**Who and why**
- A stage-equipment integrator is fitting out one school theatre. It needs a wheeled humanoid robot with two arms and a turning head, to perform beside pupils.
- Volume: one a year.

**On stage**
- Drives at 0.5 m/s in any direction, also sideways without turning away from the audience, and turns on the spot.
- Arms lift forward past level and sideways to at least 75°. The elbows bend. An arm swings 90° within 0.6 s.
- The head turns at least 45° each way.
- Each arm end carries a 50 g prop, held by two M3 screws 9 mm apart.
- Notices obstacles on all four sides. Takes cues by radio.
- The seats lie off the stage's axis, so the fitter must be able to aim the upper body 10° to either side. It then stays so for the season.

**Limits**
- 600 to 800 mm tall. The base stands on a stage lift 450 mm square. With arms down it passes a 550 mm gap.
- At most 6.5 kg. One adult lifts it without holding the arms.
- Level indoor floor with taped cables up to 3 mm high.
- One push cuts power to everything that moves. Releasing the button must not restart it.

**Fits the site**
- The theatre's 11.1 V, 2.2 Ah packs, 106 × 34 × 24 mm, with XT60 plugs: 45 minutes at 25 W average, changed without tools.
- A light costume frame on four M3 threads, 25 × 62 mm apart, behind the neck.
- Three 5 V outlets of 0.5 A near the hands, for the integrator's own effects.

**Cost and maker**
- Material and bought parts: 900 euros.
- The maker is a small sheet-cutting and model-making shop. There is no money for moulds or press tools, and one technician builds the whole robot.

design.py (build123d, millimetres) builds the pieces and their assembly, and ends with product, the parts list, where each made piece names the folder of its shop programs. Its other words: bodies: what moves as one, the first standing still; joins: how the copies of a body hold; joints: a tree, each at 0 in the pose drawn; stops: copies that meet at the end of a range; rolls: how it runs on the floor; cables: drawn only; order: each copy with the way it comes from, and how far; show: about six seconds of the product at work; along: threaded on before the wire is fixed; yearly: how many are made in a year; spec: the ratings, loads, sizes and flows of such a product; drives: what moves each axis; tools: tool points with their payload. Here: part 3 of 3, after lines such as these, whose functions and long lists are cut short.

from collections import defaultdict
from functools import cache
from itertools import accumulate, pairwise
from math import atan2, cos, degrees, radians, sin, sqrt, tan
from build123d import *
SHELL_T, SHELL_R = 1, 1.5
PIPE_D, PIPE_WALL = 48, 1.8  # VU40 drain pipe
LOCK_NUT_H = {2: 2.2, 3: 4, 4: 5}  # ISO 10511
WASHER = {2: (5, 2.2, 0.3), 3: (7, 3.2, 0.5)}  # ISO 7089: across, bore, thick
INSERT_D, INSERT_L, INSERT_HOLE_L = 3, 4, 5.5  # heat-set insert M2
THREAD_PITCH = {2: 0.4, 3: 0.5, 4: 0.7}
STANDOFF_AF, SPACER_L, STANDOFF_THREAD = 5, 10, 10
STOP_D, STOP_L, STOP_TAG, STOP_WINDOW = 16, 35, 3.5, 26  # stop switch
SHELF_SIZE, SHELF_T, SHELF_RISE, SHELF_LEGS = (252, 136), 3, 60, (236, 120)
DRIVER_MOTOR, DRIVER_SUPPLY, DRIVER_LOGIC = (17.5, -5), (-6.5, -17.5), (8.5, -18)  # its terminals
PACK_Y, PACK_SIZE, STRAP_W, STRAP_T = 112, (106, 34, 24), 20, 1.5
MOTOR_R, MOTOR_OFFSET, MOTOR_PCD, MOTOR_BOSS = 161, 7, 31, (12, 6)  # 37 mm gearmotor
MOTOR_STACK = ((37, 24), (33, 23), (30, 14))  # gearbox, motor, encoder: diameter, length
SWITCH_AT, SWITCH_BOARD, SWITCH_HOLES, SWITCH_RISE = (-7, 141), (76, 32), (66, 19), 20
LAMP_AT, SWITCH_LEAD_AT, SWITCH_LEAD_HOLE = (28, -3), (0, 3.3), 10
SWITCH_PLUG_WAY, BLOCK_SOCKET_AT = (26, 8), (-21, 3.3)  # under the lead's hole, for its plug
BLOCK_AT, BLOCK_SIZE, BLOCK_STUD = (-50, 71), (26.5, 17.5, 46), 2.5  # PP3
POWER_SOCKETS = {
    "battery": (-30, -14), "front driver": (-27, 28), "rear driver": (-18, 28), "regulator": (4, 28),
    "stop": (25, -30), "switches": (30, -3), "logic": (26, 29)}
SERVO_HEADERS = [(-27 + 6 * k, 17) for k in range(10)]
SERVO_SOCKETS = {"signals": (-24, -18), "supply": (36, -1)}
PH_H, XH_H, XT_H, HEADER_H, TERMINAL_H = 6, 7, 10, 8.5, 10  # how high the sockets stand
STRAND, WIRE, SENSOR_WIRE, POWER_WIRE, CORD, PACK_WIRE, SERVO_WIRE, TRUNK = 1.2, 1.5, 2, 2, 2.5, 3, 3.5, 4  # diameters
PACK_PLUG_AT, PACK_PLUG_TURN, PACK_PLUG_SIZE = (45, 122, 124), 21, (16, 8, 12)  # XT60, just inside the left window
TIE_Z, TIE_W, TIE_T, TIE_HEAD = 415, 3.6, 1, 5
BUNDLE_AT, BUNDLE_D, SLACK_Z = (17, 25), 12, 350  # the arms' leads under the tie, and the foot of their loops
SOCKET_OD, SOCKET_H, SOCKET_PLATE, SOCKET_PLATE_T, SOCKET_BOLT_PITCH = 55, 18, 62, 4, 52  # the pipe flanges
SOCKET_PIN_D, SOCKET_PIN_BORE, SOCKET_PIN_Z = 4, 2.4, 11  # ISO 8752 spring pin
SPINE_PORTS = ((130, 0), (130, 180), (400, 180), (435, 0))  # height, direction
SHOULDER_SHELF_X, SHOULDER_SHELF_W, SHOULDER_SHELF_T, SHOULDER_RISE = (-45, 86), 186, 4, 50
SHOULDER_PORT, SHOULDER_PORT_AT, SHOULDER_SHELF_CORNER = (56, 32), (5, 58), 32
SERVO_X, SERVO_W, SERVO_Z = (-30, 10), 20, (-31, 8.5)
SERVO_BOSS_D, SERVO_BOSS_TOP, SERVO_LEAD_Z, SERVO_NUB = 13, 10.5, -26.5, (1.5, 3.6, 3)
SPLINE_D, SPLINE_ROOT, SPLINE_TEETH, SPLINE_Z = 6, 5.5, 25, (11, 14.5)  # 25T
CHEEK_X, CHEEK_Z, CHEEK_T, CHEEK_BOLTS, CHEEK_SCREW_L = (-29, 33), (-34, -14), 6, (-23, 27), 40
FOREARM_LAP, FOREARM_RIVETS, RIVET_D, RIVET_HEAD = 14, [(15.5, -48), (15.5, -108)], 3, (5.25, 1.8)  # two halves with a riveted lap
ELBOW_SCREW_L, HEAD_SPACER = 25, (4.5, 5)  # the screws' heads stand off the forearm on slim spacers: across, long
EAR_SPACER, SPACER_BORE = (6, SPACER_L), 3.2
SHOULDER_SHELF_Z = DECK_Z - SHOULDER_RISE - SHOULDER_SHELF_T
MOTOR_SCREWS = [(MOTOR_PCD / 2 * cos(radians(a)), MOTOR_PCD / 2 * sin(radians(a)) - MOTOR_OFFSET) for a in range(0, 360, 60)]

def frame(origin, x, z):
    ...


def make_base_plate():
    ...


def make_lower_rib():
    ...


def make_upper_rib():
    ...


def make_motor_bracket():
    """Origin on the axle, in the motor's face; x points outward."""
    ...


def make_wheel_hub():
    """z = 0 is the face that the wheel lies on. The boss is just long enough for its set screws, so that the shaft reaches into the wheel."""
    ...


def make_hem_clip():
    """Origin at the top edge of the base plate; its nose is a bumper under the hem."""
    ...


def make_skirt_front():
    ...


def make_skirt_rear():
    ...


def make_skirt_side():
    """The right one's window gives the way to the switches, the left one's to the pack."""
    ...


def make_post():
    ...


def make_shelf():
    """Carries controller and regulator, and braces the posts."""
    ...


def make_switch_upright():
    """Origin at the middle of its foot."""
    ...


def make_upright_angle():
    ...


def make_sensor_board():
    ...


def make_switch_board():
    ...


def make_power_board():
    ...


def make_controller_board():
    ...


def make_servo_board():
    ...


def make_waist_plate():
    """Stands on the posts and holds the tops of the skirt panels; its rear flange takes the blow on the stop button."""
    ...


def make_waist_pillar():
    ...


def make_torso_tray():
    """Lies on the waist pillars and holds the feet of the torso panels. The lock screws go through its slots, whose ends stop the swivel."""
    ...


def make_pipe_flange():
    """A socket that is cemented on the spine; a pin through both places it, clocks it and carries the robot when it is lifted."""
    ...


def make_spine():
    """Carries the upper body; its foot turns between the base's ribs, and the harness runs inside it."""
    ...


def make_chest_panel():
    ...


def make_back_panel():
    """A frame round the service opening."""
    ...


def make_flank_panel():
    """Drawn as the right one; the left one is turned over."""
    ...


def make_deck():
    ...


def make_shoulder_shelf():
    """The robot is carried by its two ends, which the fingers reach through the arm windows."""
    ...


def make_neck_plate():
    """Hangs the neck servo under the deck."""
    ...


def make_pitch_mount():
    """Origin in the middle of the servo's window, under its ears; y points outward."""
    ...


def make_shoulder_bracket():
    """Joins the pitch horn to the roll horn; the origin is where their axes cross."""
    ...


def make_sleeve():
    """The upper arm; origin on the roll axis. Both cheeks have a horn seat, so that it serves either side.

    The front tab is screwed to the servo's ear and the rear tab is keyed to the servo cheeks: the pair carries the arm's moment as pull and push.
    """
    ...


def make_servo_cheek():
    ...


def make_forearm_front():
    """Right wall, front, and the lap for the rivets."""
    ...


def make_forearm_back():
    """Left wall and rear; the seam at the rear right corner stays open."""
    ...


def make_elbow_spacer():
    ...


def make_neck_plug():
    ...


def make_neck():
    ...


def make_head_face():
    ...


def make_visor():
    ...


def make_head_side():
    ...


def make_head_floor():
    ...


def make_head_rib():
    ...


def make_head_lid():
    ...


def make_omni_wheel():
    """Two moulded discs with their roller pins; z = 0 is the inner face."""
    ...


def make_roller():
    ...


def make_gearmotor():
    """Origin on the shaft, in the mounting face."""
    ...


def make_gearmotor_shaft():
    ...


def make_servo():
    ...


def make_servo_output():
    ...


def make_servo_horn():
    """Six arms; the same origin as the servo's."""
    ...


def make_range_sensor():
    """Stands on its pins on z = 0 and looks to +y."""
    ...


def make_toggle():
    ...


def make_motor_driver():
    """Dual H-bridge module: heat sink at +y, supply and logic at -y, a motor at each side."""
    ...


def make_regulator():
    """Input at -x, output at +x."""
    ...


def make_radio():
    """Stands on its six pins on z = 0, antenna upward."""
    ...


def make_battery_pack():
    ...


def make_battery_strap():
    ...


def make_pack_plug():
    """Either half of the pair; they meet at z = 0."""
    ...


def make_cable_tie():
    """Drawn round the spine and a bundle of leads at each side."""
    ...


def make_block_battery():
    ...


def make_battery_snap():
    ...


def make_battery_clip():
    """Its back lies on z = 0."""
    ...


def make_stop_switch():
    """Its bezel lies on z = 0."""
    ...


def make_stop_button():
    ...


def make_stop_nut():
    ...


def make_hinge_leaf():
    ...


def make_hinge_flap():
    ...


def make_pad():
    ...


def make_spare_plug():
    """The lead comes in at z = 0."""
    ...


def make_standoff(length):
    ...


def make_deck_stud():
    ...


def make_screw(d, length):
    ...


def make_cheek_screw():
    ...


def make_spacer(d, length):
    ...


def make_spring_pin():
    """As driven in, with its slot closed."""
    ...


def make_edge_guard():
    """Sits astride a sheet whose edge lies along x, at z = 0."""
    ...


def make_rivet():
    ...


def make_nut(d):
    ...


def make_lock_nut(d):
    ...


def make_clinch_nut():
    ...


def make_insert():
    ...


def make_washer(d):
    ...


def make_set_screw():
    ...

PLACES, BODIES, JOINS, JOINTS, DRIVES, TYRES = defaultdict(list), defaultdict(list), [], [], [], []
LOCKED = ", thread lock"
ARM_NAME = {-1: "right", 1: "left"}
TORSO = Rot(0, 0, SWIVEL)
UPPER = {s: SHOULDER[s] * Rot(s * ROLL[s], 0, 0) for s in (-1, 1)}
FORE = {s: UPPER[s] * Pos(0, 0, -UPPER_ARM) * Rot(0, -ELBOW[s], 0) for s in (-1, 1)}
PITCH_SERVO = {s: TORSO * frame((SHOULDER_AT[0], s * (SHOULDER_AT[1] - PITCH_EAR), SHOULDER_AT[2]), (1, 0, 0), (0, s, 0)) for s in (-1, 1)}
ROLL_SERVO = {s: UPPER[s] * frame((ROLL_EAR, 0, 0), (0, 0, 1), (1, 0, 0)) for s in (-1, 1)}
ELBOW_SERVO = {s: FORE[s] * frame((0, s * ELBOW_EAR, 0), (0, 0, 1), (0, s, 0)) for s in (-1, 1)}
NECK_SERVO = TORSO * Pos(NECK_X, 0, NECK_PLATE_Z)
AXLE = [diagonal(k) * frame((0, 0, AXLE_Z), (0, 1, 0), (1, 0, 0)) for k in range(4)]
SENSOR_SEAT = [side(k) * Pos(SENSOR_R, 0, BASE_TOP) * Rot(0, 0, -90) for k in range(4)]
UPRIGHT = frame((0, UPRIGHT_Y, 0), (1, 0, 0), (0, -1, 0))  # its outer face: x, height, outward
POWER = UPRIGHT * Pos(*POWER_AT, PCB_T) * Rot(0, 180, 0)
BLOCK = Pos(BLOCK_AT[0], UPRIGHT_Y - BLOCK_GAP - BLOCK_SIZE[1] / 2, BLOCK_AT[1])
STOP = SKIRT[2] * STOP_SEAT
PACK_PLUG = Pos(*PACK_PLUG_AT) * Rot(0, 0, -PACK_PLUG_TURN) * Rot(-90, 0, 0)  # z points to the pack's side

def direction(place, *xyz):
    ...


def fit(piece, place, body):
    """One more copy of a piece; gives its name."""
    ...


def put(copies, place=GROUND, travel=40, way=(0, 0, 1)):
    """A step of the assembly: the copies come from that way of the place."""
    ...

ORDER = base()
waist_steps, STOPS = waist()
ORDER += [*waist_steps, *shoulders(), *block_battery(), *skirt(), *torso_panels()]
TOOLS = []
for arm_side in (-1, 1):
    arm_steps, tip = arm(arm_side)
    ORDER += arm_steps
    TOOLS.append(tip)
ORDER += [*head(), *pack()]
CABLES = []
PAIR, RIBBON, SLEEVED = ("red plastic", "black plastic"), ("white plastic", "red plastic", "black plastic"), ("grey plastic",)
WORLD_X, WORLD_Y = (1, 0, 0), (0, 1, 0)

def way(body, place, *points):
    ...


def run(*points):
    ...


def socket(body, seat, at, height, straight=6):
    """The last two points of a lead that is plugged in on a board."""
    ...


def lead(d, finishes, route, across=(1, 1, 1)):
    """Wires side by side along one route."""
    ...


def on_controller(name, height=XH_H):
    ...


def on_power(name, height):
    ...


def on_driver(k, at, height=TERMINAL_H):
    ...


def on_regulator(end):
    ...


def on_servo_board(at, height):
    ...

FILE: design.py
def base_harness():
    half = PACK_PLUG_SIZE[2]
    loop = run((PACK_SIZE[0] / 2, PACK_Y, 28), (62, PACK_Y + 1, 31), (69, 115, 44), (67, 118, 70), (58, 122, 118), (59, 134, 143),
               (90, 169, 147), (98, 190, 134), (99, 193, 117), (84, 180, 111), (60, 155, 120))
    lead(PACK_WIRE, PAIR, loop + way("base", PACK_PLUG, (0, 0, half + 6), (0, 0, half - 1)), WORLD_Y)
    across = way("base", PACK_PLUG, (0, 0, 1 - half), (0, 0, -half - 8)) + run((34, 60, 118), (36, 0, 116), (37, -56, 104), (39, -80, 80))
    lead(PACK_WIRE, PAIR, across + on_power("battery", XT_H)[::-1], WORLD_X)
    lead(POWER_WIRE, PAIR, on_power("front driver", XT_H) + run((42, -92, 104), (58, -78, 76), (76, -40, 66), (90, -2, 58))
         + on_driver(0, DRIVER_SUPPLY), WORLD_X)
    lead(POWER_WIRE, PAIR, on_power("rear driver", XT_H) + run((20, -80, 108), (-6, -50, 90), (-16, -44, 70), (-40, -26, 58), (-84, -10, 54))
         + on_driver(2, DRIVER_SUPPLY), WORLD_X)
    lead(POWER_WIRE, PAIR, on_power("regulator", XT_H) + run((-14, -84, 118), (-62, -58, 122), (-84, -32, 116)) + on_regulator(-1), WORLD_X)
    lead(CORD, SLEEVED, on_controller("front driver")[::-1] + run((125, 0, 114), (136, 0, 104), (136, -2, 78), (122, -6, 64), (100, -8.5, 56))
         + on_driver(0, DRIVER_LOGIC, HEADER_H))
    lead(CORD, SLEEVED, on_controller("rear driver")[::-1] + run((54, 28, 111), (34, 33, 108), (8, 42, 92), (-4, 42, 72), (-36, 28, 58), (-84, 12, 54))
         + on_driver(2, DRIVER_LOGIC, HEADER_H))
    for k, (i, j) in enumerate(((1, 1), (-1, 1), (-1, -1), (1, -1))):
        back = AXLE[k] * Pos(0, -MOTOR_OFFSET, MOTOR_R - sum(length for _, length in MOTOR_STACK))
        lead(WIRE, PAIR, way("base", back, (0, -6, 0), (0, -6, -5)) + run((i * 68, j * 53, 40), (i * 82, j * 35, 48), (i * 100, j * 22, 50))
             + on_driver(1 - i, (-i * j * DRIVER_MOTOR[0], DRIVER_MOTOR[1])))
        lead(CORD, SLEEVED, way("base", back, (0, 6, 0), (0, 6, -4)) + run((i * 50, j * 61, 54), (i * 24, j * 52, 66), (i * 20, j * 51, 90))
             + run((34 + i * 4, j * 58, 106), (72 + i * 10, j * 52, 115)) + on_controller(f"encoder {k}", PH_H))
    sensor_ways = ([(140, 6, 80), (134, 14, 104), (124, 17.5, 111)], [(40, 143, 54), (76, 132, 70), (86, 100, 88), (103, 68, 104), (114, 42, 112)],
                   [(-136, -20, 64), (-80, -30, 69), (0, -30, 69), (80, -26, 69), (124, -20, 69), (135, -18, 82), (133, -17.5, 104), (124, -17.5, 111)],
                   [(40, -143, 54), (72, -130, 70), (86, -100, 88), (103, -68, 104), (114, -42, 112)])
    for k, through in enumerate(sensor_ways):
        for e in (-1, 1):
            loop = [(e * x, y, z) for x, y, z in ((2.5, 10, 6), (3, 15, 6), (9, 19.5, 4.5), (18, 16, 2.5), (25, 6, 2.5),
                                                        (25, -12, 4), (12, -25, 14), (1.2, -32, 30))]
            lead(SENSOR_WIRE, ("#d9541e plastic",), way("base", SENSOR_SEAT[k], *loop) + [(body, at + Vector(0, e, e)) for body, at in run(*through)]
                 + on_controller(f"range {k}"))
    for e, finish in zip((-1, 1), PAIR):
        tag = way("base", STOP, (e * STOP_TAG, 0, -STOP_L), (e * STOP_TAG, -1, -STOP_L - 5))
        lead(WIRE, (finish,), tag + run((-33, -6 - 3 * e, 208), (-58, -28 - 2 * e, 155), (-56, -70 - 2 * e, 118), (-30 + e, -92, 68))
             + socket("base", POWER * Pos(e * 1.25, 0), POWER_SOCKETS["stop"], XH_H))
    plug, block_plug = (UPRIGHT * Pos(*SWITCH_AT) * Pos(*at, SWITCH_RISE - XH_H) for at in (SWITCH_LEAD_AT, BLOCK_SOCKET_AT))
    lead(TRUNK, SLEEVED, way("base", plug, (0, 0, 0), (0, 0, -20)) + run((-10, -100, 134), (-17, -94, 108), (-20, -100, 86))
         + on_power("switches", XH_H)[::-1])
    lead(CORD, SLEEVED, on_power("logic", XH_H) + run((-10, -102, 120), (10, -88, 128), (44, -60, 128), (59, -32, 114)) + on_controller("logic"))
    snap = way("base", BLOCK * Pos(0, 0, BLOCK_SIZE[2] + 2), (-12, 0, 0), (-16, 1, 2), (-15, 5, 10), (-2, 8, 19))
    lead(STRAND, ("#e08a1e plastic", "#2f8a45 plastic"), snap + way("base", block_plug, (-10, -2, -8), (-2, 0, -5), (0, 0, 0)), WORLD_Y)

def spine_harness():
    out, rise = PIPE_D / 2 + 8, 16
    (low, _), _, (rear, _), (front, _) = SPINE_PORTS
    supply = way("torso", TORSO, (-out - 8, 0, low), (-18, 0, low + 2), (-7, 0, low + rise), (-7, 0, rear - rise), (-18, 0, rear - 2), (-out, -2, rear),
                 (-46, -26, 404), (-50, -61, 420), (-50, -83, 449), (-50, -88, 465), (-50, -80, 474),
                 (-46, -58, 475), (-14, -46, 457), (26, -34, 438), (46, -4, 426), (57, 26, 432))
    lead(SERVO_WIRE, ("black plastic",) * 2, on_regulator(1)[::-1] + run((-80, 20, 122)) + supply + on_servo_board(SERVO_SOCKETS["supply"], XT_H), WORLD_Y)
    signals = way("torso", TORSO, (out + 10, 2, low - 2), (16, 0, low + 1), (6, 0, low + rise), (6, 0, front - rise),
                  (16, 0, front - 1), (out, 0, front), (41, -14, front + 8))
    lead(STRAND, RIBBON, on_controller("servos")[::-1] + run((57, -2, 118)) + signals + on_servo_board(SERVO_SOCKETS["signals"], XH_H), WORLD_Y)


def to_header(s, n, loop=True):
    """Down a port of the shoulder shelf to the nth header of that side. A lead that moves with the arm first hangs in a loop, which pays out
    120 mm through the port, and is held by the tie on the spine."""
    u, v = SERVO_HEADERS[len(SERVO_HEADERS) // 2 + n if s > 0 else len(SERVO_HEADERS) // 2 - 1 - n]
    x, y = 4 + 5 * n, SHOULDER_PORT_AT[1] - 6 + 3 * n
    down = [(x, y + 4, SHOULDER_SHELF_Z + 12), (x + 2, y, SHOULDER_SHELF_Z - 5)]
    if loop:
        p, q = BUNDLE_AT[0] + BUNDLE_D / 5 * cos(radians(90 * n)), BUNDLE_AT[1] + BUNDLE_D / 5 * sin(radians(90 * n))
        down += [(x + 4, y + 2, SLACK_Z + 20), ((x + p) / 2 + 2, (y + q) / 2 + 1, SLACK_Z), (p, q, SLACK_Z + 20), (p, q, TIE_Z - 6), (p, q, TIE_Z + 6),
                 (p + 14, q + 2, TIE_Z + 18 + n)]
    else:
        down.append((x + 18, y - 6, 447 + n))
    return way("torso", TORSO, *[(x, s * y, z) for x, y, z in down], (68, u + s * 4, 440 + n)) + on_servo_board((u, v), HEADER_H)


def from_servo(body, place):
    return way(body, place * Pos(SERVO_X[1] + SERVO_NUB[0], 0, SERVO_LEAD_Z), (0, 0, 0), (9, 0, -2))


def up_the_arm(s, n):
    """Up the sleeve's inner wall, out at its top and through the flank's window."""
    x = 4 * n - 12
    return [*way(f"{ARM_NAME[s]} upper arm", UPPER[s], (x, -s * 20, -88), (x, -s * 23, -48), (x, -s * 24, -38), (x + 2, -s * 32, -29)),
            *way("torso", TORSO, (x + 24, s * 150, 493), (x + 24, s * 126, 496), (x + 22, s * 96, 496))]


def spare_lead(s, n, hanging, across):
    """An unplugged lead: it leaves the sleeve above the elbow and hangs by the forearm."""
    upper, fore = f"{ARM_NAME[s]} upper arm", f"{ARM_NAME[s]} forearm"
    inside, outside = hanging
    route = [*way(fore, FORE[s], *outside[::-1]), *way(upper, UPPER[s], *inside[::-1]), *up_the_arm(s, n), *to_header(s, n + 2)]
    lead(STRAND, RIBBON, route, direction(FORE[s], *across))
    end = Vector(outside[-1])
    heading = (end - Vector(outside[-2])).normalized()
    return fit("Spare plug", FORE[s] * frame(end - heading * 2, Vector(across) - heading * heading.dot(Vector(across)), heading), fore)


def arm_harness(s):
    upper, fore = f"{ARM_NAME[s]} upper arm", f"{ARM_NAME[s]} forearm"
    lead(STRAND, RIBBON, from_servo("torso", PITCH_SERVO[s]) + way("torso", TORSO, (42, s * 102, 510), (26, s * 84, 502)) + to_header(s, 0, False), (0, 0, 1))
    over = {-1: ((13, 193, 545), (25, 180, 550), (35, 165, 547), (39.5, 150, 538)), 1: ((1, 187, 540), (16, 170, 536), (34, 157, 535))}[s]
    arch = way("torso", TORSO, *[(x, s * y, z) for x, y, z in (*over, (39.5, 139, 533), (39.5, 126, 530), (38, 102, 521), (28, 78, 508))])
    lead(STRAND, RIBBON[::-1], from_servo(upper, ROLL_SERVO[s]) + arch + to_header(s, 1), direction(TORSO, 1, 0, 0))
    lead(STRAND, RIBBON, from_servo(fore, ELBOW_SERVO[s]) + up_the_arm(s, 0) + to_header(s, 2), direction(FORE[s], 1, 0, 0))


base_harness()
spine_harness()
arm_harness(-1)
arm_harness(1)
lead(STRAND, RIBBON, from_servo("torso", NECK_SERVO) + way("torso", TORSO, (38, -12, 496), (30, -38, 499)) + to_header(-1, 4, False), WORLD_Y)
SPARE_PLUGS = [
    spare_lead(-1, 1, ([(10, -6, -102), (19, -8, -112), (31, -14, -116)],
                       [(30, -26, -48), (23, -29, -61), (10, -29, -70), (-25, -28, -79),
                        (-55, -28, -90), (-77, -28, -108), (-74, -28, -122), (-70, -28, -128)]), (0, 1, 0)),
    spare_lead(1, 1, ([(10, -16, -102), (19, -18, -113)], [(28, -21, -8), (28, -17, -29), (28, -15, -64), (29, -11, -83), (30, -5, -89)]), (1, 0, 0)),
    spare_lead(1, 2, ([(14, -22, -104), (24, -25, -116)],
                      [(28, -31, -24), (23, -33, -48), (13, -33, -61), (-3, -33, -110), (0, -34, -122), (8, -35, -131)]), (0, 1, 0))]
ORDER += [put(plug, FORE[s], 60, away) for plug, s, away in zip(SPARE_PLUGS, (-1, 1, 1), ((0, -1, 0), (1, 0, 0), (0, 0, -1)))]

if __name__ == "__main__":
    assembly = Compound(children=[
        PLACES["Base plate"][0] * make_base_plate(),  # Base plate-1
        *[at * make_lower_rib() for at in PLACES["Lower rib"]],  # Lower rib
        *[at * make_upper_rib() for at in PLACES["Upper rib"]],  # Upper rib
        *[at * make_motor_bracket() for at in PLACES["Motor bracket"]],  # Motor bracket
        *[at * make_gearmotor() for at in PLACES["Gearmotor"]],  # Gearmotor
        *[at * make_gearmotor_shaft() for at in PLACES["Gearmotor shaft"]],  # Gearmotor shaft
        *[at * make_omni_wheel() for at in PLACES["Omni wheel"]],  # Omni wheel
        *[at * make_roller() for at in PLACES["Omni roller"]],  # Omni roller
        *[at * make_wheel_hub() for at in PLACES["Wheel hub"]],  # Wheel hub
        *[at * make_set_screw() for at in PLACES["Set screw M4x5, thread lock"]],  # Set screw M4x5, thread lock
        *[at * make_hem_clip() for at in PLACES["Hem clip"]],  # Hem clip
        *[at * make_sensor_board() for at in PLACES["Sensor board"]],  # Sensor board
        *[at * make_range_sensor() for at in PLACES["Range sensor"]],  # Range sensor
        *[at * make_motor_driver() for at in PLACES["Motor driver"]],  # Motor driver
        PLACES["Battery pack"][0] * make_battery_pack(),  # Battery pack-1
        PLACES["Battery strap"][0] * make_battery_strap(),  # Battery strap-1
        PLACES["Pack plug"][0] * make_pack_plug(),  # Pack plug-1
        PLACES["Pack socket"][0] * make_pack_plug(),  # Pack socket-1
        PLACES["Switch upright"][0] * make_switch_upright(),  # Switch upright-1
        PLACES["Upright angle"][0] * make_upright_angle(),  # Upright angle-1
        PLACES["Power board"][0] * make_power_board(),  # Power board-1
        PLACES["Battery clip"][0] * make_battery_clip(),  # Battery clip-1
        PLACES["Block battery"][0] * make_block_battery(),  # Block battery-1
        PLACES["Battery snap"][0] * make_battery_snap(),  # Battery snap-1
        PLACES["Switch board"][0] * make_switch_board(),  # Switch board-1
        *[at * make_toggle() for at in PLACES["Toggle switch"]],  # Toggle switch
        PLACES["Start switch"][0] * make_toggle(),  # Start switch-1
        PLACES["Shelf"][0] * make_shelf(),  # Shelf-1
        PLACES["Controller board"][0] * make_controller_board(),  # Controller board-1
        PLACES["Radio module"][0] * make_radio(),  # Radio module-1
        PLACES["Servo regulator"][0] * make_regulator(),  # Servo regulator-1
        *[at * make_post() for at in PLACES["Post"]],  # Post
        *[at * make_pipe_flange() for at in PLACES["Pipe flange"]],  # Pipe flange
        *[at * make_spring_pin() for at in PLACES["Spring pin"]],  # Spring pin
        *[at * make_waist_pillar() for at in PLACES["Waist pillar"]],  # Waist pillar
        *[at * make_screw(3, 8) for at in PLACES["Waist lock screw"]],  # Waist lock screw
        PLACES["Waist plate"][0] * make_waist_plate(),  # Waist plate-1
        PLACES["Spine"][0] * make_spine(),  # Spine-1
        PLACES["Torso tray"][0] * make_torso_tray(),  # Torso tray-1
        PLACES["Deck"][0] * make_deck(),  # Deck-1
        *[at * make_deck_stud() for at in PLACES["Deck standoff"]],  # Deck standoff
        *[at * make_pitch_mount() for at in PLACES["Pitch mount"]],  # Pitch mount
        *[at * make_servo() for at in PLACES["Shoulder servo"]],  # Shoulder servo
        *[at * make_servo_output() for at in PLACES["Shoulder servo output"]],  # Shoulder servo output
        *[at * make_servo() for at in PLACES["Standard servo"]],  # Standard servo
        *[at * make_servo_output() for at in PLACES["Standard servo output"]],  # Standard servo output
        PLACES["Neck plate"][0] * make_neck_plate(),  # Neck plate-1
        PLACES["Shoulder shelf"][0] * make_shoulder_shelf(),  # Shoulder shelf-1
        PLACES["Servo board"][0] * make_servo_board(),  # Servo board-1
        PLACES["Cable tie"][0] * make_cable_tie(),  # Cable tie-1
        *[at * make_pad() for at in PLACES["Hook pad"]],  # Hook pad
        *[at * make_pad() for at in PLACES["Loop pad"]],  # Loop pad
        *[at * make_skirt_side() for at in PLACES["Skirt side"]],  # Skirt side
        *[at * make_screw(2, 6) for at in PLACES["Hem screw"]],  # Hem screw
        PLACES["Skirt front"][0] * make_skirt_front(),  # Skirt front-1
        PLACES["Skirt rear"][0] * make_skirt_rear(),  # Skirt rear-1
        PLACES["Stop switch"][0] * make_stop_switch(),  # Stop switch-1
        PLACES["Stop button"][0] * make_stop_button(),  # Stop button-1
        PLACES["Stop switch nut"][0] * make_stop_nut(),  # Stop switch nut-1
        *[at * make_flank_panel() for at in PLACES["Flank panel"]],  # Flank panel
        *[at * make_hinge_flap() for at in PLACES["Hinge flap"]],  # Hinge flap
        *[at * make_hinge_leaf() for at in PLACES["Hinge leaf"]],  # Hinge leaf
        PLACES["Chest panel"][0] * make_chest_panel(),  # Chest panel-1
        PLACES["Back panel"][0] * make_back_panel(),  # Back panel-1
        *[at * make_shoulder_bracket() for at in PLACES["Shoulder bracket"]],  # Shoulder bracket
        *[at * make_servo_horn() for at in PLACES["Servo horn"]],  # Servo horn
        *[at * make_forearm_front() for at in PLACES["Forearm front"]],  # Forearm front
        *[at * make_forearm_back() for at in PLACES["Forearm back"]],  # Forearm back
        *[at * make_rivet() for at in PLACES["Rivet"]],  # Rivet
        *[at * make_elbow_spacer() for at in PLACES["Elbow spacer"]],  # Elbow spacer
        *[at * make_spacer(*EAR_SPACER) for at in PLACES["Ear spacer"]],  # Ear spacer
        *[at * make_spacer(*HEAD_SPACER) for at in PLACES["Head spacer"]],  # Head spacer
        *[at * make_edge_guard() for at in PLACES["Edge guard"]],  # Edge guard
        *[at * make_sleeve() for at in PLACES["Sleeve"]],  # Sleeve
        *[at * make_servo_cheek() for at in PLACES["Servo cheek"]],  # Servo cheek
        *[at * make_cheek_screw() for at in PLACES["Cheek screw"]],  # Cheek screw
        PLACES["Neck plug"][0] * make_neck_plug(),  # Neck plug-1
        PLACES["Neck"][0] * make_neck(),  # Neck-1
        *[at * make_head_face() for at in PLACES["Head face"]],  # Head face
        PLACES["Head floor"][0] * make_head_floor(),  # Head floor-1
        PLACES["Head rib"][0] * make_head_rib(),  # Head rib-1
        PLACES["Head lid"][0] * make_head_lid(),  # Head lid-1
        *[at * make_head_side() for at in PLACES["Head side"]],  # Head side
        PLACES["Visor"][0] * make_visor(),  # Visor-1
        *[at * make_spare_plug() for at in PLACES["Spare plug"]],  # Spare plug
        *[at * make_insert() for at in PLACES["Insert M2x4"]],  # Insert M2x4
        *[at * make_clinch_nut() for at in PLACES["Clinch nut M3"]],  # Clinch nut M3
        *[at * make_washer(2) for at in PLACES["Washer M2"]],  # Washer M2
        *[at * make_washer(3) for at in PLACES["Washer M3"]],  # Washer M3
        *[at * make_nut(3) for at in PLACES["Nut M3"]],  # Nut M3
        *[at * make_lock_nut(2) for at in PLACES["Lock nut M2"]],  # Lock nut M2
        *[at * make_lock_nut(3) for at in PLACES["Lock nut M3"]],  # Lock nut M3
        *[at * make_lock_nut(4) for at in PLACES["Lock nut M4"]],  # Lock nut M4
        *[at * make_screw(2, 6) for at in PLACES["Screw M2x6"]],  # Screw M2x6
        *[at * make_screw(2, 8) for at in PLACES["Screw M2x8"]],  # Screw M2x8
        *[at * make_screw(3, 6) for at in PLACES["Screw M3x6"]],  # Screw M3x6
        *[at * make_screw(3, 6) for at in PLACES["Screw M3x6, thread lock"]],  # Screw M3x6, thread lock
        *[at * make_screw(3, 8) for at in PLACES["Screw M3x8"]],  # Screw M3x8
        *[at * make_screw(3, 8) for at in PLACES["Screw M3x8, thread lock"]],  # Screw M3x8, thread lock
        *[at * make_screw(3, 10) for at in PLACES["Screw M3x10"]],  # Screw M3x10
        *[at * make_screw(3, 10) for at in PLACES["Screw M3x10, thread lock"]],  # Screw M3x10, thread lock
        *[at * make_screw(3, 12) for at in PLACES["Screw M3x12"]],  # Screw M3x12
        *[at * make_screw(3, 14) for at in PLACES["Screw M3x14"]],  # Screw M3x14
        *[at * make_screw(3, ELBOW_SCREW_L) for at in PLACES["Screw M3x25, thread lock"]],  # Screw M3x25, thread lock
        *[at * make_screw(4, 45) for at in PLACES["Screw M4x45"]],  # Screw M4x45
        *[at * make_standoff(10) for at in PLACES["Standoff M3x10"]],  # Standoff M3x10
        *[at * make_standoff(20) for at in PLACES["Standoff M3x20"]],  # Standoff M3x20
        *[at * make_standoff(50) for at in PLACES["Standoff M3x50"]],  # Standoff M3x50
        *[at * make_standoff(60) for at in PLACES["Standoff M3x60"]],  # Standoff M3x60
    ])


def made(folder, material, finish):
    return {"folder": folder, "material": material, "finish": finish}


def bought(name, material, finish, grams, threads=()):
    return {"bought": name, "material": material, "finish": finish, "grams": grams} | ({"threads": list(threads)} if threads else {})


def thread(d, z0, z1, x=0, y=0, male=False, pitch=None):
    return {"male": male, "d": d, "pitch": pitch or THREAD_PITCH[d], "from": [x, y, z0], "to": [x, y, z1]}


def standoff(length):
    ends = [(0, length)] if length <= 2 * STANDOFF_THREAD else [(0, STANDOFF_THREAD), (length, length - STANDOFF_THREAD)]
    return bought(f"hex standoff M3 x {length}, female", "aluminium", "aluminium", round(0.045 * length, 1), [thread(3, *end) for end in ends])


WHITE, SHEET = "#f0efec plastic", "aluminium 5052-H32"
WHEEL = "100 mm double-row plastic omni wheel, 18 rollers"
GEARMOTOR = "37 mm geared DC motor 12 V 50:1 150 rpm 0.3 N m, 2 A stall, with Hall encoder"
STRONG_SERVO = "standard digital servo 5 V 1.5 N m 180 degrees, metal gears, two ball bearings, potentiometer"
PLAIN_SERVO = "standard servo 5 V 0.54 N m 180 degrees, ball bearing, potentiometer"
PACK_PAIR = "XT60 connector pair 30 A"
HINGE = "butt hinge 32 x 28"
STOP_SWITCH = "16 mm latching emergency stop switch 3 A, normally closed"
OUTPUT_THREAD = [thread(3, SPLINE_Z[1], SPLINE_Z[1] - 6)]

product = {
    "name": "Wheeled humanoid stage robot",
    "yearly": 1,
    "pieces": {
        "Base plate": made("base_plate", "plywood", "plywood"),
        "Lower rib": made("lower_rib", "plywood", "plywood"),
        "Upper rib": made("upper_rib", "plywood", "plywood"),
        "Motor bracket": made("motor_bracket", SHEET, "aluminium"),
        "Wheel hub": made("wheel_hub", "aluminium 6061-T6", "aluminium"),
        "Hem clip": made("hem_clip", "ABS", "black plastic"),
        "Skirt front": made("skirt_front", "ABS", WHITE),
        "Skirt rear": made("skirt_rear", "ABS", WHITE),
        "Skirt side": made("skirt_side", "ABS", WHITE),
        "Post": made("post", "aluminium 6061-T6", "aluminium"),
        "Shelf": made("shelf", "plywood", "plywood"),
        "Switch upright": made("switch_upright", "MDF", "MDF"),
        "Upright angle": made("upright_angle", SHEET, "aluminium"),
        "Sensor board": made("sensor_board", "FR4", "#b8a06a plastic"),
        "Switch board": made("switch_board", "FR4", "#b8a06a plastic"),
        "Power board": made("power_board", "FR4", "black plastic"),
        "Controller board": made("controller_board", "FR4", "green plastic"),
        "Servo board": made("servo_board", "FR4", "green plastic"),
        "Waist plate": made("waist_plate", SHEET, "aluminium"),
        "Torso tray": made("torso_tray", SHEET, "aluminium"),
        "Waist pillar": made("waist_pillar", "aluminium 6061-T6", "aluminium"),
        "Pipe flange": made("pipe_flange", "ABS", "black plastic"),
        "Spine": made("spine", "PVC", "#6f6c78 plastic"),
        "Chest panel": made("chest_panel", "ABS", WHITE),
        "Back panel": made("back_panel", "ABS", WHITE),
        "Flank panel": made("flank_panel", "ABS", WHITE),
        "Deck": made("deck", "MDF", "MDF"),
        "Shoulder shelf": made("shoulder_shelf", "plywood", "plywood"),
        "Neck plate": made("neck_plate", "plywood", "plywood"),
        "Pitch mount": made("pitch_mount", SHEET, "black paint"),
        "Shoulder bracket": made("shoulder_bracket", SHEET, "aluminium"),
        "Sleeve": made("sleeve", SHEET, "aluminium"),
        "Servo cheek": made("servo_cheek", "MDF", "MDF"),
        "Forearm front": made("forearm_front", SHEET, "aluminium"),
        "Forearm back": made("forearm_back", SHEET, "aluminium"),
        "Elbow spacer": made("elbow_spacer", "aluminium 6061-T6", "aluminium"),
        "Neck plug": made("neck_plug", "ABS", WHITE),
        "Neck": made("neck", "PVC", "#6f6c78 plastic"),
        "Head face": made("head_face", "ABS", WHITE),
        "Head side": made("head_side", "ABS", WHITE),
        "Head floor": made("head_floor", "ABS", WHITE),
        "Head rib": made("head_rib", "ABS", WHITE),
        "Head lid": made("head_lid", "ABS", WHITE),
        "Visor": made("visor", "acrylic", "#dcdce0 plastic"),
        "Omni wheel": bought(WHEEL, "PA6", "#3c4042 plastic", 172),
        "Omni roller": bought(WHEEL, "rubber", "black rubber", 6),
        "Gearmotor": bought(GEARMOTOR, "steel", "zinc steel", 184, [thread(3, 0, -6, x, y) for x, y in MOTOR_SCREWS]),
        "Gearmotor shaft": bought(GEARMOTOR, "steel", "steel", 6),
        "Shoulder servo": bought(STRONG_SERVO, "PBT-GF30", "black plastic", 57),
        "Shoulder servo output": bought(STRONG_SERVO, "brass", "brass", 3, OUTPUT_THREAD),
        "Standard servo": bought(PLAIN_SERVO, "PBT-GF30", "black plastic", 42),
        "Standard servo output": bought(PLAIN_SERVO, "brass", "brass", 3, OUTPUT_THREAD),
        "Servo horn": bought("six-armed servo horn 32 mm, 25T spline", "PA6", "white plastic", 1.5),
        "Range sensor": bought("HC-SR04 ultrasonic range sensor 5 V 15 mA", "aluminium", "aluminium", 9),
        "Toggle switch": bought("sub-miniature toggle switch 28 V 3 A, board mount", "steel", "nickel", 2),
        "Start switch": bought("sub-miniature toggle switch 28 V 3 A, spring return, board mount", "steel", "nickel", 2),
        "Radio module": bought("HC-05 Bluetooth serial module 5 V 40 mA", "FR4", "#1f4f9a plastic", 4),
        "Motor driver": bought("L298N dual H-bridge motor driver module 12 V 2 x 2 A", "FR4", "#b0281e plastic", 26),
        "Servo regulator": bought("synchronous step-down regulator module 12 V to 5 V 20 A", "FR4", "#1f4f9a plastic", 70),
        "Battery pack": bought("lithium polymer battery 11.1 V 2.2 Ah with protection board and thermistor", "PVC", "#24458c plastic", 185),
        "Battery strap": bought("hook and loop strap 20 x 200", "fabric", "black fabric", 4),
        "Pack plug": bought(PACK_PAIR, "PA6", "yellow plastic", 3.5),
        "Pack socket": bought(PACK_PAIR, "PA6", "yellow plastic", 3.5),
        "Cable tie": bought("cable tie 3.6 x 250", "PA6", "black plastic", 1),
        "Block battery": bought("alkaline battery 9 V 0.55 Ah, 6LR61", "steel", "#a9c4b0 paint", 46),
        "Battery snap": bought("9 V battery snap", "PVC", "black plastic", 2),
        "Battery clip": bought("9 V battery holder clip", "spring steel", "blackened steel", 6),
        "Stop switch": bought(STOP_SWITCH, "PA6", "black plastic", 9, [thread(STOP_D, 0, -12, male=True, pitch=1)]),
        "Stop button": bought(STOP_SWITCH, "PA6", "red plastic", 4),
        "Stop switch nut": bought("panel nut M16 x 1", "PA6", "black plastic", 1, [thread(STOP_D, 0, 4, pitch=1)]),
        "Spare plug": bought("JST XH plug, three ways", "PA6", "white plastic", 0.3),
        "Hinge leaf": bought(HINGE, "stainless steel 304", "stainless steel", 4),
        "Hinge flap": bought(HINGE, "stainless steel 304", "stainless steel", 3),
        "Hook pad": bought("self-adhesive hook tape 55 x 14, nylon", "fabric", "black fabric", 0.25),
        "Loop pad": bought("self-adhesive loop tape 55 x 14, nylon", "fabric", "black fabric", 0.25),
        "Deck standoff": bought("hex standoff M3 x 18, male and female", "brass", "nickel", 2.7, [thread(3, 0, STANDOFF_THREAD)]),
        **{f"Standoff M3x{length}": standoff(length) for length in (SPACER_L, SWITCH_RISE, SHOULDER_RISE, SHELF_RISE)},
        **{name: bought(f"round spacer {d} x {SPACER_BORE} x {length}", "aluminium", "aluminium", grams)
           for name, (d, length), grams in (("Ear spacer", EAR_SPACER, 0.5), ("Head spacer", HEAD_SPACER, 0.1))},
        "Spring pin": bought(f"ISO 8752 spring pin {SOCKET_PIN_D} x {SOCKET_OD}", "spring steel", "blackened steel", 3.3),
        "Edge guard": bought("rubber edge trim 3 x 5 for 1 mm sheet, 24 long", "rubber", "black rubber", 0.3),
        "Waist lock screw": {"bought": "ISO7045 M3x8"},
        "Hem screw": {"bought": "ISO7045 M2x6", "finish": "blackened steel"},
        "Insert M2x4": {"bought": f"INSERT M2x{INSERT_L}"},
        "Clinch nut M3": {"bought": "CLINCH M3"},
        **{f"Washer M{d}": {"bought": f"ISO7089 M{d}"} for d in WASHER},
        "Rivet": {"bought": f"RIVET {RIVET_D}x{2 * SHELL_T}", "finish": "aluminium"},
        "Cheek screw": {"bought": f"ISO4762 M3x{CHEEK_SCREW_L}", "finish": "zinc steel"},
        f"Set screw M4x5{LOCKED}": {"bought": "ISO4026 M4x5"},
        **{name: {"bought": name.removesuffix(LOCKED).replace("Screw", "ISO7045")} for name in PLACES if name.startswith("Screw")},
        "Nut M3": {"bought": "ISO4032 M3"},
        **{f"Lock nut M{d}": {"bought": f"ISO10511 M{d}"} for d in LOCK_NUT_H},
    },
    "bodies": dict(BODIES),
    "joins": JOINS,
    "joints": JOINTS,
    "stops": STOPS,
    "drives": DRIVES,
    "tools": TOOLS,
    "rolls": {"along": [1, 0, 0], "wheels": TYRES},  # it also runs sideways and spins on the spot
    "cables": CABLES,
    "order": ORDER,
    "show": [
        {"move": {"roll": 250, "right shoulder pitch": 60, "left shoulder roll": 70, "neck": 35}, "seconds": 1.5},
        {"move": {"left shoulder pitch": 90, "left shoulder roll": 20, "left elbow": 80,
                  "right elbow": -50, "right shoulder roll": 70, "neck": -40}, "seconds": 1.5},
        {"move": {"right shoulder pitch": -40, "right elbow": 35, "left elbow": 10, "left shoulder roll": 80, "neck": 20}, "seconds": 1.5},
        {"move": {"roll": 0, "neck": 0}
         | {f"{arm_name} {joint}": 0 for arm_name in ARM_NAME.values() for joint in ("shoulder pitch", "shoulder roll", "elbow")}, "seconds": 1.5},
    ],
    "spec": {"grams": 4900, "volts": 11.1, "watts": 25, "run_hours": 0.75, "size": [404, None, 704]},
}
